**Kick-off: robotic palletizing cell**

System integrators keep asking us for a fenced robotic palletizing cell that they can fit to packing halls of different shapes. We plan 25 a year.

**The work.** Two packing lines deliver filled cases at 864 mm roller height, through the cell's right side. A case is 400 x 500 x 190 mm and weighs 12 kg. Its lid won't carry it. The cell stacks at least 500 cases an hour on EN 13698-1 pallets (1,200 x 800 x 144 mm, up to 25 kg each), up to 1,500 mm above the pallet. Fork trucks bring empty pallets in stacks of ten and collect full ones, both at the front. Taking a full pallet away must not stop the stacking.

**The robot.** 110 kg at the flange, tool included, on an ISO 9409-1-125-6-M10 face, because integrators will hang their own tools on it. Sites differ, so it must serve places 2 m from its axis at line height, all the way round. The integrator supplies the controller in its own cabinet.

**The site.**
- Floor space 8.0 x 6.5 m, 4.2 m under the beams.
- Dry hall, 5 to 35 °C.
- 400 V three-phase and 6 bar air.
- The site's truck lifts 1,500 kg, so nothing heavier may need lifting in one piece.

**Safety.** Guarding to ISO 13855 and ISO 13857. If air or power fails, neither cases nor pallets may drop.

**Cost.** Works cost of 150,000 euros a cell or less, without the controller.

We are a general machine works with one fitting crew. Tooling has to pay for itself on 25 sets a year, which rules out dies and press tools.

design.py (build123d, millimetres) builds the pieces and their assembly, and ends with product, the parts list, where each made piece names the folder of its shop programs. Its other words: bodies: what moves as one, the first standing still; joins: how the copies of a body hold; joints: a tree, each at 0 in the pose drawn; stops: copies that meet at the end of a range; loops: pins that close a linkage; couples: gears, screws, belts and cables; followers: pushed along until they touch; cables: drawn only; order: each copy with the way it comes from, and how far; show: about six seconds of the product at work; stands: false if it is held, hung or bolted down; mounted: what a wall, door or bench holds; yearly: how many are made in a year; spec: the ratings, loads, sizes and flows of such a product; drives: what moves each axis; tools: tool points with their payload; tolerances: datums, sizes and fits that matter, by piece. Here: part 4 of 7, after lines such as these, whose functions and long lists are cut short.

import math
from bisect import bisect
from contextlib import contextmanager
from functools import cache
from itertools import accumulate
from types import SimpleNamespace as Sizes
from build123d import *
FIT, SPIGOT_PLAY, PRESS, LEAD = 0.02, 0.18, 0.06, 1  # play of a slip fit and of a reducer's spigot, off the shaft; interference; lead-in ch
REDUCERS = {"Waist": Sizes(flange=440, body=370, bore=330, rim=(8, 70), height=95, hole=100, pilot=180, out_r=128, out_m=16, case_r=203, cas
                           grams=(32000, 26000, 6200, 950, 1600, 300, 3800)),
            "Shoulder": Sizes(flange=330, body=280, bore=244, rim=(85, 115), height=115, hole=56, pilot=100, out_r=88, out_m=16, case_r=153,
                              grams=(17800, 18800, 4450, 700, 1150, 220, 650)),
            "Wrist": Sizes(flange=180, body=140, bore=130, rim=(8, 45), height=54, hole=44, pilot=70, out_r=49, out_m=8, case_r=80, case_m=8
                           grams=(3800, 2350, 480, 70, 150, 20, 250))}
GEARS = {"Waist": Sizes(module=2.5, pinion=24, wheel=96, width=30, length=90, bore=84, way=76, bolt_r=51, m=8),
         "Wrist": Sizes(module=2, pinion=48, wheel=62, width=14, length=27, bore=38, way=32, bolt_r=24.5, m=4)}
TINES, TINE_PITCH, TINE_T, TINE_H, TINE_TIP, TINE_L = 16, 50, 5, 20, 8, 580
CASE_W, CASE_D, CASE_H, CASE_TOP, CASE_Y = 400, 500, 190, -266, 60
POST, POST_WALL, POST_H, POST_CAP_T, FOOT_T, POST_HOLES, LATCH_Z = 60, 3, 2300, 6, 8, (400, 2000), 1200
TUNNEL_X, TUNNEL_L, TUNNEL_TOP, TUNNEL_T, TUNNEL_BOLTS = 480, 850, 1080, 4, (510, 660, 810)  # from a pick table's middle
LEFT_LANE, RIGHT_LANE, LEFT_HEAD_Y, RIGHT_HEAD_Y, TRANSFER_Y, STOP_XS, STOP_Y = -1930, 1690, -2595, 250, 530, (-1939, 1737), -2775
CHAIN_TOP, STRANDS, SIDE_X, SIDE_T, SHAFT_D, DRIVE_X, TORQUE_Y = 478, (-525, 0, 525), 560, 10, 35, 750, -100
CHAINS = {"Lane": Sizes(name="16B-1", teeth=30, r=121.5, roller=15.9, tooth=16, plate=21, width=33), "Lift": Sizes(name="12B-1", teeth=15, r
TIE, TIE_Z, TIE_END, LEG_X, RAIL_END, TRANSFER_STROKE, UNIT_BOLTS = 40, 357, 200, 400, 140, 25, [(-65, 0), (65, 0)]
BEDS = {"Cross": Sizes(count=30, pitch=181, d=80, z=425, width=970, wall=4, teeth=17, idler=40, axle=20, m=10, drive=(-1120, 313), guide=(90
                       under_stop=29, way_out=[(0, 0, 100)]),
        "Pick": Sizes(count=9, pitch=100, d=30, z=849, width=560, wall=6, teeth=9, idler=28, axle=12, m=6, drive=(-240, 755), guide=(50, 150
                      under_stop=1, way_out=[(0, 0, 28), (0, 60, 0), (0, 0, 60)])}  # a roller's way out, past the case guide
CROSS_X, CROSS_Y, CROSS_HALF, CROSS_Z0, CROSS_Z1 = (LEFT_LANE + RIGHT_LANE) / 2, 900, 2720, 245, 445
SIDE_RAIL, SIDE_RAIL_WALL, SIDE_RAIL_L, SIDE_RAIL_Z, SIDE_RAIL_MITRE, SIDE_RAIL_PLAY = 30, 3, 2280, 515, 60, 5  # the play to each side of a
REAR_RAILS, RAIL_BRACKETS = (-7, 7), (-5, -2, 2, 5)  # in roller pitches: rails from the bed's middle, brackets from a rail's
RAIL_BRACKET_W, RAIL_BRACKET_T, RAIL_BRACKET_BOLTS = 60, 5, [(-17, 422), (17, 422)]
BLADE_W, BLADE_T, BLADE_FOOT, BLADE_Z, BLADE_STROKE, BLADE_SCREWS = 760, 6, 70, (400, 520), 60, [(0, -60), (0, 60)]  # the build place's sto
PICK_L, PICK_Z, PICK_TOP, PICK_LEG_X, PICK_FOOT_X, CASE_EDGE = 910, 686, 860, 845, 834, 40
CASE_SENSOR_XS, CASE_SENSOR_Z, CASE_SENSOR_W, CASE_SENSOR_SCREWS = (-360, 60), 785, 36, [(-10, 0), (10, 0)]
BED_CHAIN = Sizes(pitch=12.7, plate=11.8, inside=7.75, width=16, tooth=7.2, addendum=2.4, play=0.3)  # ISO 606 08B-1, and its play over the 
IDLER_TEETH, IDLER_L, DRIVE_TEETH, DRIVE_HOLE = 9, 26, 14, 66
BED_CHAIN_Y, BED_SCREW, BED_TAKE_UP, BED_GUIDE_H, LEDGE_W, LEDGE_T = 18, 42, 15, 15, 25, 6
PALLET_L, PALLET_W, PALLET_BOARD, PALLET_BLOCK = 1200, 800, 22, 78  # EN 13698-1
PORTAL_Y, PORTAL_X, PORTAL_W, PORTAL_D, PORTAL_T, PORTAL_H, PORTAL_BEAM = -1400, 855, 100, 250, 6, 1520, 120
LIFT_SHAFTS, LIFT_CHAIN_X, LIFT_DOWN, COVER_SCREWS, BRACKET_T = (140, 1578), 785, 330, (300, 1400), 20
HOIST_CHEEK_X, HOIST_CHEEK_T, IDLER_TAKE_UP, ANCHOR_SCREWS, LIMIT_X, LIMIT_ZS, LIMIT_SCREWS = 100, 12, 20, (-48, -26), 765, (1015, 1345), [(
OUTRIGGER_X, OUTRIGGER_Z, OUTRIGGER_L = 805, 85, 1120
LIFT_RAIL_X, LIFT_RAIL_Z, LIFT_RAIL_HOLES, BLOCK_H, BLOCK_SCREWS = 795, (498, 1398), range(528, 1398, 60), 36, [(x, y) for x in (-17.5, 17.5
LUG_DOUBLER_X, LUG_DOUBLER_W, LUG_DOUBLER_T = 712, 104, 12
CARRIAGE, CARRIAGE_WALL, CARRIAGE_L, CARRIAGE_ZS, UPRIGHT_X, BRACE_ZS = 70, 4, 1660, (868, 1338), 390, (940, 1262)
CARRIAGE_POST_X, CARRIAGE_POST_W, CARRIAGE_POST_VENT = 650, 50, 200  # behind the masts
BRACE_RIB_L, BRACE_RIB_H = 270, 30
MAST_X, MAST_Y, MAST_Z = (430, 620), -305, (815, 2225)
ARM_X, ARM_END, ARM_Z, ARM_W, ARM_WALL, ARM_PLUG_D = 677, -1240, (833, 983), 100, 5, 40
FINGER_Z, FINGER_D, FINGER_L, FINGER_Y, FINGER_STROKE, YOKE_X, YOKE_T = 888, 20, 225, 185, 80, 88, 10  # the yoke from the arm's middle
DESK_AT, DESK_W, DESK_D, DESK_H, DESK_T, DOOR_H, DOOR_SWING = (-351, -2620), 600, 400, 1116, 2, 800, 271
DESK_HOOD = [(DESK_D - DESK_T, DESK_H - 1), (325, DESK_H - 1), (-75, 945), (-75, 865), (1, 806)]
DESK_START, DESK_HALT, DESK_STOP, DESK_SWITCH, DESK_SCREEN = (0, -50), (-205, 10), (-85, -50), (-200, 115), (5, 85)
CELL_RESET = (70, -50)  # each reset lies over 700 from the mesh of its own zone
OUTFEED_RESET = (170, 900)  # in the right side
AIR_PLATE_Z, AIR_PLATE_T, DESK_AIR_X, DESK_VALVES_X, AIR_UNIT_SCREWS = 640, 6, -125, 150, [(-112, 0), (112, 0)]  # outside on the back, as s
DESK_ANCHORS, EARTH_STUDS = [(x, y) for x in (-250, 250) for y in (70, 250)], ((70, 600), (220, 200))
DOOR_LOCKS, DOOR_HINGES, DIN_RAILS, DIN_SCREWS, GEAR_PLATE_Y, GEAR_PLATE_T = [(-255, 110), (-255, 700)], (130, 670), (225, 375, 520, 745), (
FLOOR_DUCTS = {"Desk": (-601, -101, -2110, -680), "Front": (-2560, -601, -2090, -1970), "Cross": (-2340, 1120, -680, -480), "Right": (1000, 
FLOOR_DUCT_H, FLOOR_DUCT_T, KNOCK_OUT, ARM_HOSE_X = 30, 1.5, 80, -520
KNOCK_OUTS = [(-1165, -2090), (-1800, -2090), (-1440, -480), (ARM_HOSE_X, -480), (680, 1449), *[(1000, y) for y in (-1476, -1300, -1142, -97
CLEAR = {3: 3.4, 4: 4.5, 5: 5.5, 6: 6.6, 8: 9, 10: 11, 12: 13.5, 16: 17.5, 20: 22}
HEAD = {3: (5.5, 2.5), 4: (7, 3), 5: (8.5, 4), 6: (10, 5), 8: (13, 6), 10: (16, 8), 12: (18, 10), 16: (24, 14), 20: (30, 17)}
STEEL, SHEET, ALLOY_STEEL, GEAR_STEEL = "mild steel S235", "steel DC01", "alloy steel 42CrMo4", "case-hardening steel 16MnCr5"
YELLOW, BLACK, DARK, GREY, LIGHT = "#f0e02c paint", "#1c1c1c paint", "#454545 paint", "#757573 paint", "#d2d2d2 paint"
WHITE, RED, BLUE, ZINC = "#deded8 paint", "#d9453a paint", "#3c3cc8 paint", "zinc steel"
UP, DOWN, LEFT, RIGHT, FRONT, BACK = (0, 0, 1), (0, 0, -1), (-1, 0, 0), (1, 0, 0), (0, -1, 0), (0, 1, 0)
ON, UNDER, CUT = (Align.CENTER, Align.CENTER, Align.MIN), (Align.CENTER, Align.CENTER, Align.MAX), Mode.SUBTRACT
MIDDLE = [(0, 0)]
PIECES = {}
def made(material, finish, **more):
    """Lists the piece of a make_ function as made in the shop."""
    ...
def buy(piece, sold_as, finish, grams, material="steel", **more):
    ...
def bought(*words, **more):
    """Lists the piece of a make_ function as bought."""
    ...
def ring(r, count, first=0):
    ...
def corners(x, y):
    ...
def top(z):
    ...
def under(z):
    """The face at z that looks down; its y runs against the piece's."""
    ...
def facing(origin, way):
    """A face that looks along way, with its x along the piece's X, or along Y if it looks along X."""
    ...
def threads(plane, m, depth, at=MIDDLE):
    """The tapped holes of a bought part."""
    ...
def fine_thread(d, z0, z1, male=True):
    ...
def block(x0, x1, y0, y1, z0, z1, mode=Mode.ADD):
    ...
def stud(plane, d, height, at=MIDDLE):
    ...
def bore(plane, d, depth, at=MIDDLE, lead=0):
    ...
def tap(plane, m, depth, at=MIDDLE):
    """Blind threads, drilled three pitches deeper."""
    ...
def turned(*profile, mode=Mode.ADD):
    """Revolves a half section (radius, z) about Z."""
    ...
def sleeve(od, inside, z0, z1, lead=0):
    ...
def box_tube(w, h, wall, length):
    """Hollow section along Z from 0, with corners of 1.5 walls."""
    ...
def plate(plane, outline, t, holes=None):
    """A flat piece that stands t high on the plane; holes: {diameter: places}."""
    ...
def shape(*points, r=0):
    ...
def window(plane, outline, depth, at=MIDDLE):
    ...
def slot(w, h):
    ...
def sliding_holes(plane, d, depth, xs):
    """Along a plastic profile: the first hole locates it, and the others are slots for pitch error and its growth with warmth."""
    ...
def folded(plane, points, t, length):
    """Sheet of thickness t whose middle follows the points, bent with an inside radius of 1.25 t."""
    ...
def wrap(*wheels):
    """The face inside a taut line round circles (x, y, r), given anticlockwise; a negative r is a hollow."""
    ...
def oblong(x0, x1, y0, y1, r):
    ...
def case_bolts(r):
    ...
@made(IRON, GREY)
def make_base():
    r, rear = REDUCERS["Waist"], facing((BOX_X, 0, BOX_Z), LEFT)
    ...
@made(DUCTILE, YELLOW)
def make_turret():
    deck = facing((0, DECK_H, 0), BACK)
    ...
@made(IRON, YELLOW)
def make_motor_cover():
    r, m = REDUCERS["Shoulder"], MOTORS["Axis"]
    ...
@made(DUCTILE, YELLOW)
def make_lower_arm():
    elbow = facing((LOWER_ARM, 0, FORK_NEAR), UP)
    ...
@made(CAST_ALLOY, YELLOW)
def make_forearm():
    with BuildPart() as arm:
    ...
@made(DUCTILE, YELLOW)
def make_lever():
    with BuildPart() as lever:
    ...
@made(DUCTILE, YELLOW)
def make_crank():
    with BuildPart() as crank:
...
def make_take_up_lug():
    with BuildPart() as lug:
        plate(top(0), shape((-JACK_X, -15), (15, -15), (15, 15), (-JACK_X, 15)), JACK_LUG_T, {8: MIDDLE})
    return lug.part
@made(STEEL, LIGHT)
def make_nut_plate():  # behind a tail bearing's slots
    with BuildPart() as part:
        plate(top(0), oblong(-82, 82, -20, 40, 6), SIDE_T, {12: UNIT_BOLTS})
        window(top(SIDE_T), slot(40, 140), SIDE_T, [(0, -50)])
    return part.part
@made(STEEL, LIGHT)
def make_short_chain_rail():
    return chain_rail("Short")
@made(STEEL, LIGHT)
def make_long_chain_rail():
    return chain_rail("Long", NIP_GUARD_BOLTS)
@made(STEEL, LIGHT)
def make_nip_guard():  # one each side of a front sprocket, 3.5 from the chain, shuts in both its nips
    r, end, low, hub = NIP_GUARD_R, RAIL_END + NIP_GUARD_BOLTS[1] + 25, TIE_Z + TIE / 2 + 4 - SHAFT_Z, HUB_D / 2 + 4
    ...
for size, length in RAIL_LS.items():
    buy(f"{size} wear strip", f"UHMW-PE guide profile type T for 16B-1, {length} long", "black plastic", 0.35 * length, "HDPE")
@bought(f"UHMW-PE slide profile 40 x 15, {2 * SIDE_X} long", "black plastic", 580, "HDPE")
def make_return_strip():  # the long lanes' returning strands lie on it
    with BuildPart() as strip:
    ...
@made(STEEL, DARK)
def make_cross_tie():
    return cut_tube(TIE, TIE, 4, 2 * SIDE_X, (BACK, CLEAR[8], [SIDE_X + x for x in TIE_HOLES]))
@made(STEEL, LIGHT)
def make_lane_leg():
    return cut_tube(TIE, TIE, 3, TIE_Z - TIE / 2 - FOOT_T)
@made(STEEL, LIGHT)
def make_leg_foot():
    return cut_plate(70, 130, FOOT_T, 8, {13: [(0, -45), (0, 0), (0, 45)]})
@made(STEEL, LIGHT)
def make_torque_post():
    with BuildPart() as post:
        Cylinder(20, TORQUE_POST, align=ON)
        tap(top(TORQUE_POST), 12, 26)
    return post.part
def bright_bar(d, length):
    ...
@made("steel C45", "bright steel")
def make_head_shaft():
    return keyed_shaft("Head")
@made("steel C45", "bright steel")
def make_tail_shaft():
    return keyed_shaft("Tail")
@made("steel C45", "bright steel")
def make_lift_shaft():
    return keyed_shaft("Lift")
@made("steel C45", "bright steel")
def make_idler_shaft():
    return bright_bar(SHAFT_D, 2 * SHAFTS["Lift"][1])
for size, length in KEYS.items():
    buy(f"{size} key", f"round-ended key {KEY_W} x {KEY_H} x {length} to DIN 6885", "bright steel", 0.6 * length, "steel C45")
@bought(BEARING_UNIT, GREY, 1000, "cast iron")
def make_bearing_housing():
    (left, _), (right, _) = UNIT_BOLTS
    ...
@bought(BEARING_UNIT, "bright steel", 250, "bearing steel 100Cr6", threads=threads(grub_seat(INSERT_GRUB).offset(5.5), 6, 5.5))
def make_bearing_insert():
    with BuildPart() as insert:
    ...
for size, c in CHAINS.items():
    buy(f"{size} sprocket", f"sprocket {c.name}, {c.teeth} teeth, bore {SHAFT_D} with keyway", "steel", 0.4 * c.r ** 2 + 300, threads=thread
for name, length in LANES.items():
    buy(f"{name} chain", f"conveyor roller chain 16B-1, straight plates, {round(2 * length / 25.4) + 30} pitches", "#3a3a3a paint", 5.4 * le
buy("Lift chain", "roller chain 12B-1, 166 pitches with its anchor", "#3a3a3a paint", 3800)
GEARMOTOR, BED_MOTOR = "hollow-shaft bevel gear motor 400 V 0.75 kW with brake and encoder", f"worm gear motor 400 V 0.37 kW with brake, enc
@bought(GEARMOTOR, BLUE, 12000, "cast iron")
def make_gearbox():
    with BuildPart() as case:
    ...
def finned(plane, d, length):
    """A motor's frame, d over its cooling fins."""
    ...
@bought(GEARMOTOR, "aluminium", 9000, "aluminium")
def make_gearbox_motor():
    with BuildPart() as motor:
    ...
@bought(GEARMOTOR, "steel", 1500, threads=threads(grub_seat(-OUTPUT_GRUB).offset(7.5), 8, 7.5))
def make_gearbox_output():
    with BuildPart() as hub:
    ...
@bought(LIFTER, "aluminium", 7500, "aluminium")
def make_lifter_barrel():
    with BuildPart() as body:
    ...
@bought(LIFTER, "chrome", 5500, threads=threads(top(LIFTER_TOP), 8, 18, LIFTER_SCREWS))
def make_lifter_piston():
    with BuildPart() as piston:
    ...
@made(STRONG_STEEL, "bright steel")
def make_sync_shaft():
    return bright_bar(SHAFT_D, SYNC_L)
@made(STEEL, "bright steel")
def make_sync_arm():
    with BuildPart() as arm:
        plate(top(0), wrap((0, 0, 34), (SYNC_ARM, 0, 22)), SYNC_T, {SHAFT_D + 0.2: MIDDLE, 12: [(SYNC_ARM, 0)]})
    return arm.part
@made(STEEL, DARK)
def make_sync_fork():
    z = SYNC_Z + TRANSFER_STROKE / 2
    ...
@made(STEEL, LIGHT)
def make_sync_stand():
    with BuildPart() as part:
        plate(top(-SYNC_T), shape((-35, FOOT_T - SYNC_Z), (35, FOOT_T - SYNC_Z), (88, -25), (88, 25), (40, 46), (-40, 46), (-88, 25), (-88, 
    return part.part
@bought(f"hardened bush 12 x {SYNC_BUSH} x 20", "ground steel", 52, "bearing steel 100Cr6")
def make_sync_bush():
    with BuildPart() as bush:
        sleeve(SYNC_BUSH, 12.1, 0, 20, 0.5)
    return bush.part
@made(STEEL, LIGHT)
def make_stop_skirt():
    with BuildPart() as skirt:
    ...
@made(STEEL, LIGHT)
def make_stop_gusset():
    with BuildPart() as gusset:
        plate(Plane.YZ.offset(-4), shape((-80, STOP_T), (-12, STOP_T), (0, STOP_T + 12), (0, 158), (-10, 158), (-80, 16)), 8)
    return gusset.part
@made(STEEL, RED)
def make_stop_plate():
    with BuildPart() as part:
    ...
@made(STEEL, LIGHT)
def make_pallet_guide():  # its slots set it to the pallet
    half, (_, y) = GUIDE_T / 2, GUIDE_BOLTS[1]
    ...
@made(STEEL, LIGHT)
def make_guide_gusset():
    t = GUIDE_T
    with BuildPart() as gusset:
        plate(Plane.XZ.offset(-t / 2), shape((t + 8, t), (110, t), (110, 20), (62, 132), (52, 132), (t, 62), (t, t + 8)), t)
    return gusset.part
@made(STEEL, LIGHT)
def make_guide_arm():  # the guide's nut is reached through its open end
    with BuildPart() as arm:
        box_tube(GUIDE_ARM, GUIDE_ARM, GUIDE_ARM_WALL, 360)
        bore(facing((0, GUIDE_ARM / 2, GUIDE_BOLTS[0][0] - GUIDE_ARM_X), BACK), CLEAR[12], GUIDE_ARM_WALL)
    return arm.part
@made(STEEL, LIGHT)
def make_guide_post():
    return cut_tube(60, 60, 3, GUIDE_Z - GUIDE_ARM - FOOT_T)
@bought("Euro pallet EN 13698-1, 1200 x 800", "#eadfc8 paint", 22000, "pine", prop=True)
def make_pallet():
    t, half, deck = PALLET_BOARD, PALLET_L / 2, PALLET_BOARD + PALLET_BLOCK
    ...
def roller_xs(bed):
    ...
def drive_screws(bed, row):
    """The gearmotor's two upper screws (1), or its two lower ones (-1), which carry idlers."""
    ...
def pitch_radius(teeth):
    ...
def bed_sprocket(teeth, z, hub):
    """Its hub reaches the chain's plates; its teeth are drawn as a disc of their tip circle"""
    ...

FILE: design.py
def guide_top(bed):
    """The chain runs under the rollers' sprockets, and a guide holds it up in their teeth."""
    return bed.z - pitch_radius(bed.teeth) - BED_CHAIN.plate / 2 - BED_CHAIN.play


def guide_length(bed):
    return roller_xs(bed)[-1] + 4


def end_idler(bed, hand):
    return hand * (roller_xs(bed)[-1] + bed.idler), bed.z - pitch_radius(bed.teeth) - pitch_radius(IDLER_TEETH)


def bed_holes(face, bed, hand):
    """In one half of a frame: holes for axles and chain guide, the take-up slot, and on the left the seat of the gearmotor."""
    x, z = end_idler(bed, hand)
    bore(face, CLEAR[bed.m], bed.wall, [(at, bed.z) for at in roller_xs(bed) if at * hand >= 0])
    bore(face, 5, bed.wall, [(hand * at, guide_top(bed) - BED_GUIDE_H / 2) for at in bed.guide])
    window(face, slot(CLEAR[8] + BED_TAKE_UP, CLEAR[8]), bed.wall, [(x + hand * BED_TAKE_UP / 2, z)])
    if hand < 0:
        bore(face, DRIVE_HOLE, bed.wall, [bed.drive])
        bore(face, CLEAR[8], bed.wall, drive_screws(bed, 1) + drive_screws(bed, -1))


def end_stop(bed, foot, lap, high, t):
    """A plate across a bed that bridges the rollers, and whose feet stand at the height foot and reach lap beyond the frames."""
    inner, low = bed.width / 2 + (bed.wall if lap else 0), bed.z + max(bed.d / 2, pitch_radius(bed.teeth)) + 5
    outer = bed.width / 2 + bed.wall + max(lap, 8)
    half = [(inner, low), *([(inner, foot + 8), (inner + 8, foot)] if lap else [(inner, foot)]), (outer, foot), (outer, high)]
    with BuildPart() as stop:
        plate(Plane.YZ.offset(-t), shape(*half, *[(-y, z) for y, z in half[::-1]]), t)
    return stop.part


@made(STEEL, "#a8a8a8 paint")
def make_pallet_stop():
    return end_stop(BEDS["Cross"], CROSS_Z0 + BEDS["Cross"].wall, 50, 560, 15)


@made(STEEL, "#a8a8a8 paint")
def make_case_stop():
    return end_stop(BEDS["Pick"], PICK_TOP, 0, PICK_TOP + 50, 6)


@made(STEEL, "#a8a8a8 paint")
def make_case_guide():  # its edge lines the cases up for the fork
    half, z = CASE_W - 10, PICK_TOP + 42
    with BuildPart() as guide:
        folded(Plane.YZ.offset(-half), [(-3, PICK_TOP), (-3, z), (CASE_EDGE - 1, z)], 4, 2 * half)
        window(top(z + 2), shape((half - 120, CASE_EDGE - 1), (half, 16), (half, CASE_EDGE - 1)), 4)
    return guide.part


def cross_frame(hand):
    bed, lane = BEDS["Cross"], hand * (RIGHT_LANE - CROSS_X)
    face = Plane.XZ.offset(bed.wall)
    with BuildPart() as frame:
        folded(Plane.YZ.offset(min(hand, 0) * CROSS_HALF), [(-56, CROSS_Z0 + 2), (-2, CROSS_Z0 + 2), (-2, CROSS_Z1)], bed.wall, CROSS_HALF)
        bed_holes(face, bed, hand)
        bore(face, CLEAR[8], bed.wall, [(hand * (REAR_RAILS[1] + k) * bed.pitch + x, z) for k in RAIL_BRACKETS for x, z in RAIL_BRACKET_BOLTS])
        for x0, x1 in ((-580, -497), (-28, 28), (497, 580)):  # the corner transfer passes here
            window(face, oblong(lane + x0, lane + x1, 298, 500, 5), bed.wall)
    return frame.part


@made(STEEL, "#a8a8a8 paint")
def make_cross_frame_left():
    return cross_frame(-1)


@made(STEEL, "#a8a8a8 paint")
def make_cross_frame_right():
    return cross_frame(1)


@made(STEEL, LIGHT)
def make_cross_leg():
    return cut_tube(TIE, TIE, 3, CROSS_Z0 - FOOT_T)


@made(STEEL, "#a8a8a8 paint")
def make_guide_ledge():  # it bears a chain guide over its whole length
    with BuildPart() as ledge:
        Box(LEDGE_W, LEDGE_T, guide_length(BEDS["Cross"]), align=ON)
    return ledge.part


@made(STEEL, GREY)
def make_side_rail():  # its mitres lead a pallet in along its +X face
    with BuildPart() as rail:
        box_tube(SIDE_RAIL, SIDE_RAIL, SIDE_RAIL_WALL, SIDE_RAIL_L)
        for z, hand in ((0, 1), (SIDE_RAIL_L, -1)):
            split(bisect_by=Plane((-SIDE_RAIL / 2, 0, z), z_dir=Vector(0, 0, hand).rotate(Axis.Y, -hand * SIDE_RAIL_MITRE)))
    return rail.part


SIDE_RAIL_BACK = (BEDS["Cross"].width - PALLET_W) / 2 - SIDE_RAIL_PLAY - SIDE_RAIL


@made(STEEL, GREY)
def make_rail_bracket():
    y = -BEDS["Cross"].wall - RAIL_BRACKET_T / 2
    with BuildPart() as bracket:
        folded(Plane.YZ.offset(-RAIL_BRACKET_W / 2), [(y, CROSS_Z1 - 42), (y, SIDE_RAIL_Z), (SIDE_RAIL_BACK, SIDE_RAIL_Z)], RAIL_BRACKET_T, RAIL_BRACKET_W)
        bore(Plane.XZ.offset(RAIL_BRACKET_T / 2 - y), CLEAR[8], RAIL_BRACKET_T, RAIL_BRACKET_BOLTS)
    return bracket.part


STOPPER = f"foot-mounted guided air cylinder 50 x {BLADE_STROKE}, spring-extended, with solenoid valve 24 V 2 W and two reed switches"
STOPPER_RODS = [(0, -60), (0, 0), (0, 60)]

@bought(STOPPER, "aluminium", 3600, "aluminium")
def make_stopper_barrel():
    with BuildPart() as body:
        plate(top(0), oblong(-65, 65, -90, 90, 8), 12, {13: corners(49, 70)})
        plate(top(12), oblong(-32, 32, -85, 85, 10), 298)
        block(-60, -32, -40, 40, 70, 130)  # valve
        bore(top(310), 20.1, 70)
        bore(top(310), 20.1, 220, STOPPER_RODS[::2])
        bore(top(250), 50.1, 20 + BLADE_STROKE)
    return body.part


@bought(STOPPER, "chrome", 2400, threads=threads(top(BLADE_Z[0]), 8, 16, BLADE_SCREWS))
def make_stopper_piston():
    low = BLADE_Z[0] - 20
    with BuildPart() as piston:
        plate(top(low), oblong(-28, 28, -85, 85, 6), 20)
        turned((0, 230), (25, 230), (25, 250), (10, 250), (10, low), (0, low))
        stud(top(160), 20, low - 160, STOPPER_RODS[::2])
        bore(top(BLADE_Z[0]), 8, 16, BLADE_SCREWS)
    return piston.part


@made(STEEL, "#a8a8a8 paint")
def make_stop_blade():  # it rises between two rollers, which drive the empty pallet square against it
    x, z = (BLADE_FOOT - BLADE_T) / 2, BLADE_Z[0] + BLADE_T / 2
    with BuildPart() as blade:
        folded(Plane.XZ.offset(-BLADE_W / 2), [(-BLADE_FOOT / 2, z), (x, z), (x, BLADE_Z[1])], BLADE_T, BLADE_W)
        bore(top(BLADE_Z[0] + BLADE_T), CLEAR[8], BLADE_T, BLADE_SCREWS)
    return blade.part


@made(STEEL, "#a8a8a8 paint")
def make_pick_frame():
    bed = BEDS["Pick"]
    with BuildPart() as frame:
        plate(Plane.XZ, oblong(-PICK_L / 2, PICK_L / 2, PICK_Z, PICK_TOP, 4), bed.wall, {CLEAR[8]: [(x, PICK_Z + z) for x in (-430, 100, 250, 430) for z in (22, 62)]})
        for hand in (-1, 1):
            bed_holes(Plane.XZ.offset(bed.wall), bed, hand)
        bore(Plane.XZ.offset(bed.wall), CLEAR[6], bed.wall, [(x + off, CASE_SENSOR_Z) for x in CASE_SENSOR_XS for off, _ in CASE_SENSOR_SCREWS])
        window(Plane.XZ.offset(bed.wall), slot(TINE_T + 15, 2 * TINE_H + 14), bed.wall, [(x, PICK_TOP) for x in TINE_XS])  # the tines pass here
    return frame.part


@made(STEEL, LIGHT)
def make_pick_beam():
    return cut_tube(TIE, TIE, 3, 2 * PICK_LEG_X + TIE, (RIGHT, CLEAR[6], [PICK_LEG_X + TIE / 2 + x for x in TUNNEL_BOLTS]))


@made(STEEL, LIGHT)
def make_pick_leg():
    return cut_tube(TIE, TIE, 3, PICK_Z - TIE - FOOT_T)


@cache
def make_roller(size):
    bed = BEDS[size]
    with BuildPart() as roller:
        sleeve(bed.d, 0, 34, bed.width - 8)
        sleeve(2 * bed.axle, 0, BED_CHAIN_Y, 34)
        bed_sprocket(bed.teeth, BED_CHAIN_Y, 20)
        bore(under(0), bed.axle + 0.1, bed.width)
    return roller.part


@cache
def make_axle(size):  # screwed between the frames, it ties them together
    bed = BEDS[size]
    with BuildPart() as axle:
        sleeve(bed.axle, 0, 0, bed.width)
        for z in (0.2, bed.width - 7.9):
            sleeve(bed.axle + 6, 0, z, z + 7.7)
        for end in (under(0), top(bed.width)):
            bore(end, bed.m, 18)
    return axle.part


@cache
def make_chain_guide(size):
    bed = BEDS[size]
    with BuildPart() as guide:
        plate(top(0), oblong(0, guide_length(bed), -BED_GUIDE_H / 2, BED_GUIDE_H / 2, 2), IDLER_L)
        sliding_holes(top(IDLER_L), CLEAR[5], IDLER_L, bed.guide)
    return guide.part


@cache
def make_bed_chain(size):  # one band, with a pocket for each sprocket's teeth
    bed, c = BEDS[size], BED_CHAIN
    (a, b), idler, middle = drive_screws(bed, -1), pitch_radius(IDLER_TEETH), Plane.XZ.offset(-BED_CHAIN_Y)
    wheels = [(*end_idler(bed, -1), idler), (*a, idler), (*bed.drive, -pitch_radius(DRIVE_TEETH)), (*b, idler), (*end_idler(bed, 1), idler)]
    with BuildPart() as chain:
        for off, mode in ((c.plate / 2, Mode.ADD), (0.01 - c.plate / 2, CUT)):
            extrude(middle * wrap(*[(x, z, r + off) for x, z, r in wheels]), c.width / 2, both=True, mode=mode)
        for r, places in [(abs(r), [(x, z)]) for x, z, r in wheels] + [(pitch_radius(bed.teeth), [(x, bed.z) for x in roller_xs(bed)])]:
            bore(middle.offset(c.inside / 2), 2 * (r + c.addendum + c.play), c.inside, places)
    return chain.part


for size, bed in BEDS.items():
    sold_as = f"conveyor roller {bed.d} x {bed.width} with bearings and sprocket 08B-1 of {bed.teeth} teeth, axle {bed.axle} with inside threads M{bed.m}"
    buy(f"{size} roller", sold_as, ZINC, bed.grams)
    buy(f"{size} axle", sold_as, ZINC, bed.axle ** 2 * bed.width / 160, threads=threads(under(0), bed.m, 18) + threads(top(bed.width), bed.m, 18))
    buy(f"{size} chain", f"roller chain 08B-1, loop for {bed.count} rollers", "#3a3a3a paint", 1.4 * bed.count * bed.pitch)
    buy(f"{size} chain guide", f"UHMW-PE slide profile {IDLER_L} x {BED_GUIDE_H}, {guide_length(bed):.0f} long", "black plastic", 0.37 * roller_xs(bed)[-1], "HDPE")
IDLER = f"idler sprocket 08B-1, {IDLER_TEETH} teeth, with needle bearing and inner ring"


@bought(IDLER, "ground steel", 30)
def make_idler_hub():
    with BuildPart() as hub:
        turned((4.1, 0), (10, 0), (10, 11.9), (7, 11.9), (7, 24.1), (10, 24.1), (10, IDLER_L), (4.1, IDLER_L))
    return hub.part


@bought(IDLER, "steel", 50)
def make_idler_wheel():
    with BuildPart() as wheel:
        bed_sprocket(IDLER_TEETH, BED_CHAIN_Y, 12)
        bore(under(0), 14.1, IDLER_L)
    return wheel.part


@bought(BED_MOTOR, BLUE, 3500, "aluminium", threads=threads(under(0), 8, 20, corners(BED_SCREW, BED_SCREW)))
def make_worm_box():
    with BuildPart() as case:
        plate(top(0), oblong(-57, 57, -58, 62, 10), 95, {20.1: MIDDLE})
        sleeve(DRIVE_HOLE - 0.3, 20.1, -3, 0)  # pilot
        window(top(95), oblong(-33, 33, -50, 54, 6), 3)
        bore(top(95), CLEAR[8], 15, corners(BED_SCREW, BED_SCREW))
        bore(under(0), 8, 20, corners(BED_SCREW, BED_SCREW))
        stud(facing((57, 22, 60), RIGHT), 116, 22)
        bore(top(95), 70, 6)
        bore(top(60.05), 50.1, 20.1)
    return case.part


@bought(BED_MOTOR, "aluminium", 6000, "aluminium")
def make_worm_motor():
    with BuildPart() as motor:
        finned(facing((79, 22, 60), RIGHT), 104, 150)
        stud(facing((229, 22, 60), RIGHT), 114, 55)
        block(110, 190, -12, 56, 100, 140)
    return motor.part


@cache
def make_worm_output(size):
    z = -BEDS[size].wall - BED_CHAIN_Y
    with BuildPart() as shaft:
        sleeve(20, 0, z, 92)
        sleeve(50, 0, 40, 60)
        bed_sprocket(DRIVE_TEETH, z, 18)
    return shaft.part


for size in BEDS:
    buy(f"{size} worm output", BED_MOTOR, "steel", 600)


@bought("laser photocell 24 V 1 W with background suppression, set to 550 mm, in a mounting block", "dark grey plastic", 250, "aluminium")
def make_photocell():  # it looks up between rollers or chains
    with BuildPart() as cell:
        plate(top(0), oblong(-42, 62, -14, 38, 3), 30, {CLEAR[6]: [(-28, 0), (48, 0)]})
        stud(top(30), 18, 4)
    return cell.part


@bought("laser photocell 24 V 1 W with background suppression, set to 100 mm, in a mounting block", "dark grey plastic", 130, "aluminium", threads=threads(facing((0, 0, 0), BACK), 6, 13, CASE_SENSOR_SCREWS))
def make_case_sensor():  # it sees a case on the rollers, but not the gripper over an empty table
    with BuildPart() as cell:
        plate(top(-12), oblong(-CASE_SENSOR_W / 2, CASE_SENSOR_W / 2, -75, 0, 3), 24)
        stud(top(12), 12, 3, [(0, -60)])
        bore(facing((0, 0, 0), BACK), 6, 13, CASE_SENSOR_SCREWS)
    return cell.part


# ======== Pallet dispenser

PORTAL_FRONT = -PORTAL_D / 2
CARRIAGE_Y = PORTAL_FRONT - BLOCK_H - CARRIAGE / 2
CARRIAGE_FRONT = CARRIAGE_Y - CARRIAGE / 2
HOOD = [(-124, PORTAL_H + 2), (-124, 1585), (-55, 1648), (55, 1648), (124, 1585), (124, PORTAL_H + 2)]


def bearing_holes(face, d, depth):
    """Holes for the lift shaft's bearing, and the slots in which the idler shaft is set down to tighten the chains."""
    bore(face, d, depth, [(y, LIFT_SHAFTS[1]) for y, _ in UNIT_BOLTS])
    window(face, slot(d, d + IDLER_TAKE_UP), depth, [(y, LIFT_SHAFTS[0] - IDLER_TAKE_UP / 2) for y, _ in UNIT_BOLTS])


@made(STEEL, LIGHT)
def make_portal_column():
    y, web = (PORTAL_D - PORTAL_T) / 2, Plane.YZ.offset(PORTAL_T)
    with BuildPart() as column:
        folded(top(FOOT_T), [(PORTAL_W, -y), (PORTAL_T / 2, -y), (PORTAL_T / 2, y), (PORTAL_W, y)], PORTAL_T, PORTAL_H - FOOT_T)
        plate(Plane.YZ, shape((-90, PORTAL_H), (90, PORTAL_H), (90, 1595), (45, 1635), (-45, 1635), (-90, 1595)), PORTAL_T)
        bore(web, 45, PORTAL_T, [(0, z) for z in LIFT_SHAFTS])
        bearing_holes(web, CLEAR[12], PORTAL_T)
        bore(Plane.XZ.offset(PORTAL_D / 2), CLEAR[4], PORTAL_T, [(PORTAL_X - LIMIT_X, z + off) for z in LIMIT_ZS for _, off in LIMIT_SCREWS])
        bore(web, 6, PORTAL_T, [(0, z) for z in COVER_SCREWS])
        bore(Plane.XZ.offset(PORTAL_D / 2), 6, PORTAL_D, [(PORTAL_X - LIFT_RAIL_X, z) for z in LIFT_RAIL_HOLES[::2]])
    return column.part


@made(STEEL, LIGHT)
def make_portal_foot():
    return cut_plate(130, 420, FOOT_T, 10, {17.5: corners(35, 175)})


@made(STEEL, LIGHT)
def make_portal_beam():
    return cut_tube(80, PORTAL_BEAM, 4, 2 * PORTAL_X)


@made(STEEL, LIGHT)
def make_torque_bracket():
    z = LIFT_SHAFTS[1]
    with BuildPart() as bracket:
        plate(Plane.YZ, shape((PORTAL_FRONT, 1420), (-85, 1420), (-75, z + 22), (PORTAL_FRONT, z + 22)), BRACKET_T, {12: [(TORQUE_Y, z)]})
    return bracket.part


@made(STEEL, LIGHT)
def make_hoist_cheek():  # one each side of the gear motor carries a bearing, which takes the torque arm's reaction off the shaft
    z, low = LIFT_SHAFTS[1], PORTAL_H - PORTAL_BEAM + 6
    with BuildPart() as cheek:
        plate(Plane.YZ, shape((PORTAL_FRONT, low), (-85, low), (84, z - 40), (84, z + 22), (-84, z + 22), (-84, z - 30), (PORTAL_FRONT, PORTAL_H - 6)), HOIST_CHEEK_T, {12: [(y, z) for y, _ in UNIT_BOLTS]})
        window(Plane.YZ.offset(HOIST_CHEEK_T), slot(40, 140), HOIST_CHEEK_T, [(0, z + 50)])
    return cheek.part


@made(STEEL, DARK)
def make_outrigger():
    return cut_tube(TIE, 80, 3, OUTRIGGER_L)


@made(STEEL, LIGHT)
def make_outrigger_leg():
    return bright_bar(20, OUTRIGGER_Z - 40 - FOOT_T)


@bought("inductive limit switch 24 V, block 40 x 28 x 12, range 5", "black plastic", 40, "PBT", threads=threads(under(0), 4, 10, LIMIT_SCREWS))
def make_limit_switch():  # it sees the chain lug go by
    with BuildPart() as switch:
        plate(top(0), oblong(-14, 14, -20, 20, 2), 12)
        bore(under(0), 4, 10, LIMIT_SCREWS)
    return switch.part


@made(SHEET, RED)
def make_chain_guard():
    with BuildPart() as guard:
        plate(Plane.YZ, shape((125, 90), *[(y + math.copysign(1, y), z + 1) for y, z in HOOD[-2:0:-1]], (-125, 90), r=4), 2, {CLEAR[6]: [(0, z) for z in COVER_SCREWS]})
        bearing_holes(Plane.YZ.offset(2), 26, 2)
    return guard.part


@made(SHEET, RED)
def make_chain_hood():
    with BuildPart() as hood:
        folded(Plane.YZ, HOOD, 2, 84)
    return hood.part


LIFT_GUIDE = "profile rail 25, 900 long, with two carriages"


def rail_section(play=0):
    half = [(11.5 + play, 0), (11.5 + play, 8 + play), (8 + play, 11), (8 + play, 13), (11.5 + play, 16 - play), (11.5 + play, 22 + play)]
    return shape(*[(x, -y) for x, y in half[::-1]], *[(-x, -y) for x, y in half])


@bought(LIFT_GUIDE, "ground steel", 2900)
def make_lift_rail():
    with BuildPart() as rail:
        plate(top(LIFT_RAIL_Z[0]), rail_section(), LIFT_RAIL_Z[1] - LIFT_RAIL_Z[0])
        for d, depth in ((7, 22), (11, 9)):
            bore(Plane.XZ.offset(22), d, depth, [(0, z) for z in LIFT_RAIL_HOLES])
    return rail.part


@bought(LIFT_GUIDE, BLACK, 520, threads=threads(Plane.XZ.offset(BLOCK_H), 6, 12, BLOCK_SCREWS))
def make_lift_block():
    with BuildPart() as runner:
        block(-24, 24, -BLOCK_H, -6, -40, 40)
        window(top(40), rail_section(0.04), 80)
        bore(Plane.XZ.offset(BLOCK_H), 6, 12, BLOCK_SCREWS)
    return runner.part


@made(STEEL, LIGHT)
def make_lift_stop():
    return cut_plate(48, 34, 10, 2)


@made(STEEL, LIGHT)
def make_carriage_beam():
    places = [(b, x + a) for x in (-LIFT_RAIL_X, LIFT_RAIL_X) for a, b in BLOCK_SCREWS]
    with BuildPart() as beam:
        box_tube(CARRIAGE, CARRIAGE, CARRIAGE_WALL, CARRIAGE_L)
        bore(facing((CARRIAGE / 2, 0, CARRIAGE_L / 2), RIGHT), CLEAR[6], CARRIAGE_WALL, places)
        bore(facing((-CARRIAGE / 2, 0, CARRIAGE_L / 2), LEFT), HEAD[6][0] + 1, CARRIAGE_WALL, places)  # the screws' heads pass
    return beam.part


@made(STEEL, DARK)
def make_beam_doubler():
    return cut_plate(444, 72, 6, 3)


@made(STEEL, LIGHT)
def make_carriage_upright():
    return cut_tube(30, 50, 3, CARRIAGE_ZS[1] - CARRIAGE_ZS[0] - CARRIAGE, (RIGHT, 6.6, [200] + [z - CARRIAGE_ZS[0] - CARRIAGE / 2 for z in BRACE_ZS]))


@made(STEEL, LIGHT)
def make_carriage_post():  # it leads a lift arm's moment into both beams, so that the guide blocks take it as a pair of forces
    return cut_tube(CARRIAGE_POST_W, CARRIAGE, CARRIAGE_WALL, CARRIAGE_ZS[1] - CARRIAGE_ZS[0] - CARRIAGE, (RIGHT, 6.6, [CARRIAGE_POST_VENT]))


@made(STEEL, DARK)
def make_carriage_brace():
    return cut_tube(30, 50, 3, 2 * UPRIGHT_X - 30)


@made(STEEL, DARK)
def make_brace_rib():
    return cut_plate(BRACE_RIB_L, BRACE_RIB_H, 6, 1)


@made(STEEL, DARK)
def make_brace_end():
    return cut_tube(30, 50, 3, 110)


@made(STEEL, LIGHT)
def make_mast_stay():
    return cut_plate(70, 20, 10, 2)


@made(STEEL, DARK)
def make_carriage_stay():
    return bright_bar(12, BRACE_ZS[1] - BRACE_ZS[0] - 50)


@made(STEEL, DARK)
def make_valve_plate():
    with BuildPart() as part:
        plate(Plane.XZ, shape((12, 1274), (12, 1170), (50, 1170), (50, 1116), (270, 1116), (270, 1070), (320, 1070), (320, 1274), r=5), 5, {5: [(170 + x, 1170) for x, _ in VALVE_SCREWS], 7: [(x, z) for x in (65, 175, 255) for z in (1130, 1225)]})
    return part.part


@made(STEEL, LIGHT)
def make_lug_doubler():  # welded along the beam's corners, it leads the lug's moment into the top and bottom walls
    return cut_plate(LUG_DOUBLER_W, CARRIAGE, LUG_DOUBLER_T, 3)


@made(STEEL, LIGHT)
def make_chain_lug():
    c = CHAINS["Lift"]
    x, y = LIFT_CHAIN_X - c.width / 2 - 0.05, CARRIAGE_Y + CARRIAGE / 2 + LUG_DOUBLER_T
    with BuildPart() as lug:
        plate(top(-10), shape((680, y), (748, y), (748, -c.r - 14), (x, -c.r - 14), (x, -c.r + 14), (710, -c.r + 14)), 20, {CLEAR[8]: [(LIFT_CHAIN_X + off, -c.r) for off in ANCHOR_SCREWS]})
    return lug.part


@bought("chain anchor for 12B-1, 29 kN, with two connecting pins", "blackened steel", 420, threads=threads(top(0), 8, 20, [(x, 0) for x in ANCHOR_SCREWS]))
def make_chain_anchor():
    c = CHAINS["Lift"]
    with BuildPart() as jaw:
        block(-58, c.width / 2, -15, 15, -40, 0)
        block(-c.width / 2 - 0.05, c.width, -c.plate / 2 - 0.05, c.plate / 2 + 0.05, -40, 0, CUT)
        bore(top(0), 8, 20, [(x, 0) for x in ANCHOR_SCREWS])
    return jaw.part


def mast(hand):
    (inner, outer), (low, high) = MAST_X, MAST_Z
    with BuildPart() as guide:
        folded(top(low), [(hand * x, y) for x, y in ((inner, CARRIAGE_FRONT), (inner, MAST_Y), (outer, MAST_Y), (outer + 55, MAST_Y - 95))], 4, high - low)
        block(hand * (outer - 10), hand * (outer + 80), MAST_Y - 120, MAST_Y + 10, low, ARM_Z[1] + 20, CUT)
    return guide.part


@made(STEEL, LIGHT)
def make_mast_lip():  # it leads the pallets in at the top of a mast
    with BuildPart() as lip:
        folded(Plane.YZ.offset(-70), [(0, 0), (0, 22), (20, 56)], 4, 140)
    return lip.part


@made(STEEL, LIGHT)
def make_mast_left():
    return mast(-1)


@made(STEEL, LIGHT)
def make_mast_right():
    return mast(1)


ARM_L = CARRIAGE_FRONT - ARM_END
ARM_Y = (CARRIAGE_FRONT + ARM_END) / 2
FINGER_PLACES, FINGER_BUSH_D, FINGER_CYLINDER_SCREWS = [(-FINGER_Y, 0), (FINGER_Y, 0)], 23, [(-12, 0), (12, 0)]
ARM_MID, ARM_INSIDE = sum(ARM_Z) / 2, ARM_WALL - ARM_W / 2


@made(STEEL, LIGHT)
def make_lift_arm():
    outer, inner = (facing((way[0] * ARM_W / 2, FINGER_Z - ARM_MID, ARM_L / 2), way) for way in (RIGHT, LEFT))
    with BuildPart() as arm:
        box_tube(ARM_W, ARM_Z[1] - ARM_Z[0], ARM_WALL, ARM_L)
        bore(outer, FINGER_BUSH_D, ARM_W, [(0, y) for y, _ in FINGER_PLACES])
        bore(outer, 42, ARM_WALL)
        bore(inner, CLEAR[6], ARM_WALL, [(0, y) for y, _ in FINGER_CYLINDER_SCREWS])
    return arm.part


@made(STEEL, LIGHT)
def make_arm_end_plate():
    with BuildPart() as end:
        plate(top(-5), shape((-52, -58), (52, -58), (52, -25), (130, -25), (130, 25), (56, 25), (56, 92), (0, 150), (-52, 92), r=5), 10, {ARM_PLUG_D: MIDDLE})
    return end.part


@bought("rubber grommet, blind, for a 40 mm hole, 10 mm panel", "black rubber", 12, "rubber", flexible=True)
def make_arm_plug():
    r = ARM_PLUG_D / 2
    with BuildPart() as plug:
        turned((0, 1), (r - 3, 1), (r - 3, -13), (r, -13), (r + 1.5, -10), (r, -10), (r, 0), (r + 4, 0), (r + 3, 4), (0, 4))
    return plug.part


# The fingers' pieces have their Z outward from the arm's middle
@bought("flanged composite bush 20 x 23 x 11.5, flange 30", "steel", 12)
def make_finger_bush():
    r, outer = FINGER_D / 2 + 0.05, (FINGER_BUSH_D + PRESS) / 2
    with BuildPart() as bush:
        turned((r, -10), (outer - 0.5, -10), (outer, -9), (outer, 0), (15, 0), (15, 1.5), (r, 1.5))
    return bush.part


@made("steel C45", "bright steel")
def make_finger():
    with BuildPart() as finger:
        Cylinder(FINGER_D / 2, FINGER_L, align=ON)
        tap(top(FINGER_L), 10, 20)
    return finger.part


@made(STEEL, LIGHT)
def make_finger_yoke():
    return cut_plate(2 * FINGER_Y + 40, 40, YOKE_T, 8, {CLEAR[10]: FINGER_PLACES, CLEAR[8]: MIDDLE})


FINGER_CYLINDER = f"round air cylinder 32 x {FINGER_STROKE}, rear-mounted, inside thread M8, two reed switches"


@bought(FINGER_CYLINDER, "aluminium", 300, "aluminium", threads=threads(under(ARM_INSIDE), 6, 14, FINGER_CYLINDER_SCREWS))
def make_finger_cylinder():
    with BuildPart() as body:
        sleeve(40, 0, ARM_INSIDE, YOKE_X - 9, LEAD)
        bore(top(YOKE_X), 12.1, 30)
        bore(under(ARM_INSIDE + 20), 32.1, FINGER_STROKE + 10)
        bore(under(ARM_INSIDE), 6, 14, FINGER_CYLINDER_SCREWS)
    return body.part


@bought(FINGER_CYLINDER, "chrome", 150, threads=threads(top(YOKE_X), 8, 14))
def make_finger_piston():
    with BuildPart() as piston:
        turned((0, ARM_INSIDE + 20), (16, ARM_INSIDE + 20), (16, ARM_INSIDE + 30), (6, ARM_INSIDE + 30), (6, YOKE_X), (0, YOKE_X))
        bore(top(YOKE_X), 8, 14)
    return piston.part


# ======== Control desk

DESK_IN = DESK_W - 2 * DESK_T
SLOPE_A, SLOPE_B = Vector(0, *DESK_HOOD[1]), Vector(0, *DESK_HOOD[2])
SLOPE = Plane((SLOPE_A + SLOPE_B) / 2, RIGHT, Vector(RIGHT).cross(SLOPE_A - SLOPE_B)).offset(DESK_T / 2)
DOOR_AXIS = (DESK_W / 2 + 6, -3)
SCREEN_SCREWS, ENTRY_Z = corners(90, 50), 40
# In the desk's back: middle, half width and half height of the cut-out
BACK_FITTINGS = {"Cable entry": ((0, ENTRY_Z), 240, 15), "Inlet filter": ((0, 100), 200, 25), "Filter fan": ((165, 975), 88, 88)}


def back_screws(name):
    _, w, _ = BACK_FITTINGS[name]
    return [(-w - 9, 0), (w + 9, 0)]


def back_frame(name, depth):
    """The frame of a fitting, its collar through the cut-out, and its two threads."""
    _, w, h = BACK_FITTINGS[name]
    plate(top(0), oblong(-w - 16, w + 16, -h - 7, h + 7, 6), 12)
    plate(top(-depth), oblong(-w, w, -h, h, 5), depth)
    bore(under(0), 4, 10, back_screws(name))


@made(SHEET, WHITE)
def make_desk_side():
    with BuildPart() as side:
        plate(Plane.YZ, shape((0, 0), (DESK_D, 0), (DESK_D, DESK_H), (325, DESK_H), (-76, 946), (-76, 864), (0, 805)), DESK_T)
    return side.part


@made(SHEET, WHITE)
def make_desk_reset_side():
    with BuildPart() as side:
        add(make_desk_side())
        bore(Plane.YZ.offset(DESK_T), 22.3, DESK_T, [OUTFEED_RESET])  # IEC 60947-5-1
    return side.part


@made(SHEET, WHITE)
def make_desk_back():
    with BuildPart() as back:
        folded(Plane.YZ.offset(-DESK_IN / 2), [(1, 30), (1, 1), (DESK_D - 1, 1), (DESK_D - 1, DESK_H)], DESK_T, DESK_IN)
        for name, ((x, z), w, h) in BACK_FITTINGS.items():
            inside = facing((x, DESK_D - DESK_T, z), FRONT)
            window(inside, oblong(-w - 0.5, w + 0.5, -h - 0.5, h + 0.5, 5), DESK_T)
            bore(inside, CLEAR[4], DESK_T, back_screws(name))
        bore(top(DESK_T), 13, DESK_T, DESK_ANCHORS)
    return back.part


@bought("brush cable entry frame 480 x 30 with strain relief", "black plastic", 160, "PA6", threads=threads(under(0), 4, 10, back_screws("Cable entry")))
def make_cable_entry():
    with BuildPart() as frame:
        back_frame("Cable entry", 5)
        window(top(12), oblong(-236, 236, -11, 11, 3), 17)
    return frame.part


@bought("cabinet air inlet 400 x 50 with filter mat", "light grey plastic", 140, "ABS", threads=threads(under(0), 4, 10, back_screws("Inlet filter")))
def make_inlet_filter():
    with BuildPart() as grille:
        back_frame("Inlet filter", 12)
        window(top(12), slot(388, 12), 24, [(0, y) for y in (-15, 0, 15)])
    return grille.part


@bought("cabinet filter fan 24 V 8 W, 105 m3/h, cut-out 177 x 177", "light grey plastic", 700, "ABS", threads=threads(under(0), 4, 10, back_screws("Filter fan")))
def make_filter_fan():
    with BuildPart() as fan:
        back_frame("Filter fan", 30)
        plate(top(-70), oblong(-60, 60, -60, 60, 6), 40, {114: MIDDLE})
        window(top(12), slot(164, 10), 42, [(0, y) for y in range(-75, 76, 15)])
    return fan.part


@bought("weld-on earth stud M6 x 16 with a collar", "copper", 8, STEEL, threads=[{"male": True, "d": 6, "pitch": 1, "from": [0, 0, 4], "to": [0, 0, 16]}])
def make_earth_stud():
    with BuildPart() as part:
        turned((0, 0), (7, 0), (7, 4), (3, 4), (3, 16), (0, 16))
    return part.part


@made(SHEET, WHITE)
def make_desk_hood():
    with BuildPart() as hood:
        folded(Plane.YZ.offset(-DESK_IN / 2), DESK_HOOD, DESK_T, DESK_IN)
        bore(SLOPE, 22.3, DESK_T, [DESK_HALT, DESK_START, CELL_RESET, DESK_STOP, DESK_SWITCH])  # IEC 60947-5-1
        window(SLOPE, oblong(-84.5, 84.5, -60.5, 60.5, 2), DESK_T, [DESK_SCREEN])
        bore(SLOPE, CLEAR[4], DESK_T, [(DESK_SCREEN[0] + x, DESK_SCREEN[1] + y) for x, y in SCREEN_SCREWS])
    return hood.part


@made(SHEET, WHITE)
def make_desk_door():
    with BuildPart() as door:
        plate(Plane.XZ, oblong(-DESK_W / 2, DESK_W / 2, 8, DOOR_H, 3), DESK_T, {22.3: DOOR_LOCKS})
    return door.part


@made(SHEET, WHITE)
def make_lock_strip():
    return cut_plate(22, DOOR_H - 60, DESK_T, 1)


@made(STEEL, WHITE)
def make_gear_plate():
    with BuildPart() as part:
        plate(Plane.XZ, oblong(-DESK_IN / 2, DESK_IN / 2, 120, 820, 2), GEAR_PLATE_T, {5: [(x, z) for x in DIN_SCREWS for z in DIN_RAILS]})
    return part.part


@made(STEEL, WHITE)
def make_air_plate():  # air, condensate and the lock-out stay outside the cabinet
    return cut_plate(510, 70, AIR_PLATE_T, 6, {5: [(DESK_AIR_X + x, 0) for x, _ in AIR_UNIT_SCREWS] + [(DESK_VALVES_X + x, 0) for x, _ in VALVE_SCREWS]})


AIR_LINE = 30  # from the unit's back to its ports
AIR_PORTS = {"inlet": (-100, 0), "outlet": (100, 0), "drain": (-30, -132), "solenoid": (52, -25), "arm": (70, -25), "dispenser": (82, -25), "stopper": (94, -25)}


@bought("air service unit G3/8: lockable shut-off, filter regulator with gauge and automatic drain, monitored two-channel safety exhaust valve 24 V 4 W with silencer, and branch block", "aluminium", 1900, "aluminium")
def make_air_unit():
    above, below = facing((0, 25, AIR_LINE), BACK), facing((0, -25, AIR_LINE), FRONT)
    with BuildPart() as unit:
        plate(top(0), oblong(-122, 122, -25, 25, 4), 5, {CLEAR[5]: AIR_UNIT_SCREWS})
        stud(facing((-100, 0, AIR_LINE), RIGHT), 36, 200)
        for x0, x1 in ((-100, -58), (-55, -5), (-2, 60), (63, 100)):  # shut-off, filter regulator, exhaust valve, branch block
            plate(top(5), oblong(x0, x1, -25, 25, 2), 50)
        stud(above, 36, 30, [(-79, 0)])  # padlock knob
        stud(above, 34, 55, [(-30, 0)])  # regulator knob
        stud(top(55), 40, 20, [(-30, 0)])  # gauge
        stud(below, 42, 95, [(-30, 0)])  # bowl
        stud(below, 12, 107, [(-30, 0)])  # drain
        stud(below, 24, 60, [(30, 0)])  # silencer
        block(8, 52, 25, 60, 14, 46)  # solenoids
    return unit.part


DOOR_HINGE, DOOR_LOCK = "weld-on cabinet hinge 11 mm", "quarter-turn cabinet lock with detent"


@bought(DOOR_HINGE, WHITE, 35, STEEL)
def make_door_hinge_pin():
    with BuildPart() as half:
        hinge_pin(11, 25)
        block(-6, -2, 3, 25, -24, -1)
    return half.part


@bought(DOOR_HINGE, WHITE, 25, STEEL)
def make_door_hinge_eye():
    with BuildPart() as half:
        block(-22, -4, -2, 1, 6, 24)
        hinge_eye(11, 25)
    return half.part


@bought(DOOR_LOCK, "light grey plastic", 40, "zinc", threads=fine_thread(22, 0, -9))
def make_lock_body():
    with BuildPart() as body:
        plate(top(0), oblong(-19, 19, -19, 19, 4), 4)
        stud(top(-9), 22, 9)
        bore(top(4), 12.1, 13)
    return body.part


@bought(DOOR_LOCK, ZINC, 15, "zinc", threads=threads(under(-12.8), 5, 12))
def make_lock_spindle():
    with BuildPart() as spindle:
        turned((0, -10), (7.5, -10), (7.5, -9.05), (6, -9.05), (6, 4.05), (9, 4.05), (9, 7), (0, 7))
        block(-3.5, 3.5, -3.5, 3.5, -12.8, -10)
        bore(under(-12.8), 5, 12)
    return spindle.part


@bought("cranked lock tongue 45 with square hole", ZINC, 22)
def make_lock_tongue():
    with BuildPart() as tongue:
        plate(top(-13), wrap((-34, 0, 7), (0, 0, 10)), 3)
        stud(top(-10), 14, 5.95, [(-34, 0)])
        block(-3.55, 3.55, -3.55, 3.55, -13, -10, CUT)
    return tongue.part


@bought("7 inch touch panel 24 V 10 W", "#b9bcc0 paint", 700, "aluminium", threads=threads(under(0), 4, 7, SCREEN_SCREWS))
def make_touch_panel():
    with BuildPart() as panel:
        plate(top(0), oblong(-95, 95, -70, 70, 6), 8)
        plate(top(-40), oblong(-84, 84, -60, 60, 2), 40)
        window(top(8), oblong(-78, 78, -50, 50, 1), 1)
        bore(under(0), 4, 7, SCREEN_SCREWS)
    return panel.part


def panel_barrel():
    turned((0, -45), (11, -45), (11, 0), (15, 0), (15, 8), (0, 8))


@bought("push button 22 mm, 1 NO 24 V", "light grey plastic", 30, "PA6", threads=fine_thread(22, 0, -45))
def make_push_button():
    with BuildPart() as button:
        panel_barrel()
        stud(top(8), 22, 4)
    return button.part


buy("Halt button", "push button 22 mm, red, 1 NC 24 V", "red plastic", 30, "PA6", threads=fine_thread(22, 0, -45))


@bought("emergency stop button 22 mm, 2 NC 24 V", "red plastic", 60, "PA6", threads=fine_thread(22, 0, -45))
def make_desk_stop():
    with BuildPart() as button:
        panel_barrel()
        turned((0, 8), (13, 8), (13, 22), (20, 24), (20, 36), (13, 41), (0, 42))
    return button.part


@bought("main isolator switch, 3 poles 400 V 40 A", "#f0c828 plastic", 120, "PA6", threads=fine_thread(22, 0, -45))
def make_main_switch():
    with BuildPart() as switch:
        panel_barrel()
        plate(top(0), oblong(-33, 33, -33, 33, 5), 10)
        plate(top(10), slot(56, 14), 20)
    return switch.part


@bought("DIN rail EN 60715 35 x 7.5, 550 long", ZINC, 180)
def make_din_rail():
    with BuildPart() as rail:
        block(-275, 275, -13.5, 13.5, 0, 7.5)
        block(-275, 275, -17.5, 17.5, 6.5, 7.5)
        block(-275, 275, -12.5, 12.5, 1, 7.5, CUT)
        bore(top(1), CLEAR[5], 1, [(x, 0) for x in DIN_SCREWS])
    return rail.part

# Switchgear: as sold, width, height, depth, grams, rail, places along it
SWITCHGEAR = {"Inverter": ("frequency inverter 400 V 0.75 kW with safe torque off, brake output and braking chopper", 55, 150, 140, 900, 0, range(-217, 218, 62)),
              "Branch breakers": ("row of eight circuit breakers, 3 poles 400 V 6 A, on a 63 A comb busbar", 480, 85, 75, 2600, 1, (0,)),
              "Breaker": ("circuit breaker, 3 poles 400 V 20 A", 54, 85, 70, 350, 2, (-210,)),
              "Control breaker": ("circuit breaker, 2 poles 400 V 6 A", 35, 85, 70, 230, 2, (-32,)),
              "Contactor": ("safety contactor 400 V 32 A, coil 24 V", 45, 85, 95, 450, 2, (-130, -75)),
              "Power supply": ("power supply 400 V to 24 V 240 W", 65, 125, 125, 1000, 2, (20,)),
              "Terminal row": ("row of 24 terminals, 4 mm2, with covered mains terminals, earth terminals and 4 A fuse terminals", 150, 55, 45, 300, 2, (160,)),
              "Cell PLC": ("PLC 24 V 12 W with LAN and 48 channels", 200, 100, 75, 700, 3, (-130,)),
              "Safety controller": ("two-channel safety controller 24 V 6 W with muting, 40 inputs", 90, 100, 115, 450, 3, (50,)),
              "Network switch": ("network switch 24 V 3 W, 5 ports", 30, 100, 80, 200, 3, (150,)),
              "Brake resistor": ("braking resistor 400 ohm 100 W in an aluminium housing with a thermal switch", 30, 110, 80, 400, 3, (230,))}


@cache
def make_switchgear(name):
    _, w, h, depth, *_ = SWITCHGEAR[name]
    with BuildPart() as unit:
        block(-w / 2, w / 2, -h / 2, h / 2, 3, 0.75 * depth)
        block(-w / 2, w / 2, -h / 3, h / 3, 0.75 * depth, depth)
        block(-w / 2, w / 2, -17.5, 17.5, 3, 7.5, CUT)
    return unit.part


for name, (sold_as, _, _, _, grams, *_) in SWITCHGEAR.items():
    finish, housing = ("aluminium", "aluminium") if name == "Brake resistor" else ("grey plastic", "PC-ABS V0")
    buy(name, sold_as + ", with DIN rail clip", finish, grams, housing)


@cache
def make_floor_duct(name):  # tray and lid are one piece
    x0, x1, y0, y1 = FLOOR_DUCTS[name]
    t, along_x = FLOOR_DUCT_T, x1 - x0 > y1 - y0
    with BuildPart() as duct:
        block(x0, x1, y0, y1, 0, FLOOR_DUCT_H)
        fillet(duct.edges().filter_by(Axis.X if along_x else Axis.Y).group_by(Axis.Z)[-1], 2 * t)
        for u0, u1, v0, v1 in FLOOR_DUCTS.values():  # its own hollow, and the mouths of the ducts that join it
            out = 2 * t if u1 - u0 > v1 - v0 else -t
            block(u0 - out, u1 + out, v0 + out - t, v1 - out + t, t, FLOOR_DUCT_H - (t if u0 == x0 else 6), CUT)
        window(top(20), Face.make_rect(KNOCK_OUT, KNOCK_OUT), 20 - t, KNOCK_OUTS)
    return duct.part


for name, (x0, x1, y0, y1) in FLOOR_DUCTS.items():
    width, length = sorted((x1 - x0, y1 - y0))
    buy(f"{name} floor duct", f"on-floor cable trunking {width} x {FLOOR_DUCT_H} with side knock-outs, {length} long", LIGHT, 0.023 * (width + FLOOR_DUCT_H) * length)


# ======== Where every copy stands, what it moves with, what holds it and when it goes in
# Screws go in with threadlocker, and the flanges of the gear cases with sealant. Of the floor anchors only those of the pedestal and the stop skirts are drawn
# Weldments are welded and coated in the shop before anything is fitted; the order lists their pieces where they stand

PLACES, BODIES, JOINS, ORDER, MOUNTED = {}, {"floor": []}, [], [[]], []
JOINTS, LOOPS, COUPLES, FOLLOWERS, DRIVES, STOPS = [], [], [], [], [], []
FLIP = Rot(180, 0, 0)
ALONG_X, ALONG_Y = Plane.YZ.location, Rot(-90, 0, 0)  # they lay a piece's Z along X or Y


def way_of(place, way=UP):
    return [round(v, 5) for v in (place * Pos(*way)).position - place.position]


def copy(piece, place, body="floor", **joins):
    """Names the next copy of a piece; joins: kind=copy or copies."""
    PLACES.setdefault(piece, []).append(place)
    name = f"{piece}-{len(PLACES[piece])}"
    BODIES.setdefault(body, []).append(name)
    for kind, others in joins.items():
        JOINS.extend([name, other, kind] for other in ([others] if isinstance(others, str) else others))
    return name


def step(copies, way, travel):
    ORDER[-1].append({"put": list(copies), "from": list(way), "travel": travel})
    return copies


def onward(*moves):
    """Further straight moves that take the last step's copies out."""
    last = ORDER[-1].pop()
    ORDER[-1].append({"put": last["put"], "path": [Vector(last["from"]) * last["travel"], *moves]})


def put(piece, place, body="floor", way=None, travel=120, **joins):
    """One copy in a step of its own; it comes along its own Z if no way is given."""
    return step([copy(piece, place, body, **joins)], way or way_of(place), travel)[0]


def put_all(piece, places, body="floor", way=None, travel=120, **joins):
    return step([copy(piece, place, body, **joins) for place in places], way or way_of(places[0]), travel)


def anchor(piece, place):
    MOUNTED.append(put(piece, place, way=UP))
    return MOUNTED[-1]


def wind(piece, place, body="floor"):
    ORDER[-1].append({"put": [name := copy(piece, place, body)], "in_place": "wound"})
    return name

def screws(m, length, face, at=MIDDLE, body="floor", sunk=0, singly=False):
    """Cap screws with their heads on the face, which lies sunk below what surrounds it."""
    PIECES[f"Screw M{m}x{length}"] = {"bought": f"ISO4762 M{m}x{length}"}
    for batch in [[p] for p in at] if singly else [at]:
        fitted = put_all(f"Screw M{m}x{length}", [face * Pos(*p) for p in batch], body, travel=length + sunk + 2)
    return fitted


def nuts(m, face, at=MIDDLE, body="floor", way=None, travel=20):
    PIECES[f"Nut M{m}"] = {"bought": f"ISO4032 M{m}"}
    put_all(f"Nut M{m}", [face * Pos(*p) for p in at], body, way, travel)


def back_nut(face, wall, d=22, body="floor"):
    put(f"Panel nut M{d}", face * Pos(0, 0, -wall) * FLIP, body, travel=50)


def fit_device(piece, face, wall, d=22):
    put(piece, face)
    back_nut(face, wall, d)


@contextmanager
def group(name, way, travel):
    """What is built aside and then put in as one."""
    ORDER.append([])
    yield
    steps = ORDER.pop()
    ORDER[-1] += [{"group": name, "steps": steps}, {"put": ["@" + name], "from": list(way), "travel": travel}]


def joint(name, parent, place, moves=None, way=UP, kind="hinge", **more):
    JOINTS.append({"name": name, "type": kind, "on": parent, "moves": moves or name, "at": place.position, "axis": way_of(place, way), **more})


def drive(name, by, rated, peak, speed, brake=False):
    DRIVES.append({"joint": name, "by": list(by), "rated": rated, "peak": peak, "speed": speed, "brake": brake})


def stops(name, ends, pair):
    STOPS.extend({"joint": name, "at": end, "between": list(pair)} for end in ends)


def lay(piece, name, place, parent, way=UP, travel=600):
    put(piece, place, name, way, travel)
    joint(name, parent, place, way=way, kind="slide", range=[0, travel], loose=True)


def side(point, angle=0, z=0):
    """A place in the arm's plane."""
    return Plane.XZ.location * Pos(point.X, point.Y, z) * Rot(0, 0, angle)


# ---- Arm

def fit_reducer(size, place, case_body, out_body, input_body, way, travel):
    r, name = REDUCERS[size], f"{size} reducer "
    unit = [copy(name + "carrier", place, out_body), copy(name + "case", place, case_body), copy(name + "seal", place, case_body),
            *[copy(name + "bearing", place * Pos(0, 0, z * r.height), case_body) for z in (0.27, 0.76)],
            *[copy(name + "disc", place * Pos(0, 0, z * r.height), out_body) for z in (0.42, 0.59)],
            *[copy(name + "crankshaft", place * Pos(*p), out_body) for p in ring(r.crank, 3)]]
    return step(unit + ([copy(name + "input", place, input_body)] if input_body else []), way, travel)


def fit_hollow_reducer(size, axis, place, housing, out_body, sign):
    r, g, gear_body = REDUCERS[size], GEARS[size], f"{axis} gear"
    with group(f"{axis} reducer", DOWN, r.top + 60):
        unit = fit_reducer(size, place, housing, out_body, gear_body, UP, 100)
        gear = put(f"{size} gear", place * Pos(0, 0, r.top), gear_body)
        grip = min(g.width, 20)
        screws(g.m, grip + 10 if g.m > 4 else grip + 6, place * Pos(0, 0, r.top + grip), ring(g.bolt_r, 6), gear_body)
    screws(r.case_m, 70 if r.case_m > 8 else 40, place * Pos(0, 0, r.rim[0] + 12) * FLIP, case_bolts(r), housing)
    joint(gear_body, housing, place)
    COUPLES.append({"follows": gear_body, "drive": axis, "ratio": sign * r.ratio, "between": [unit[-1], unit[0]], "unit": True})
    return gear
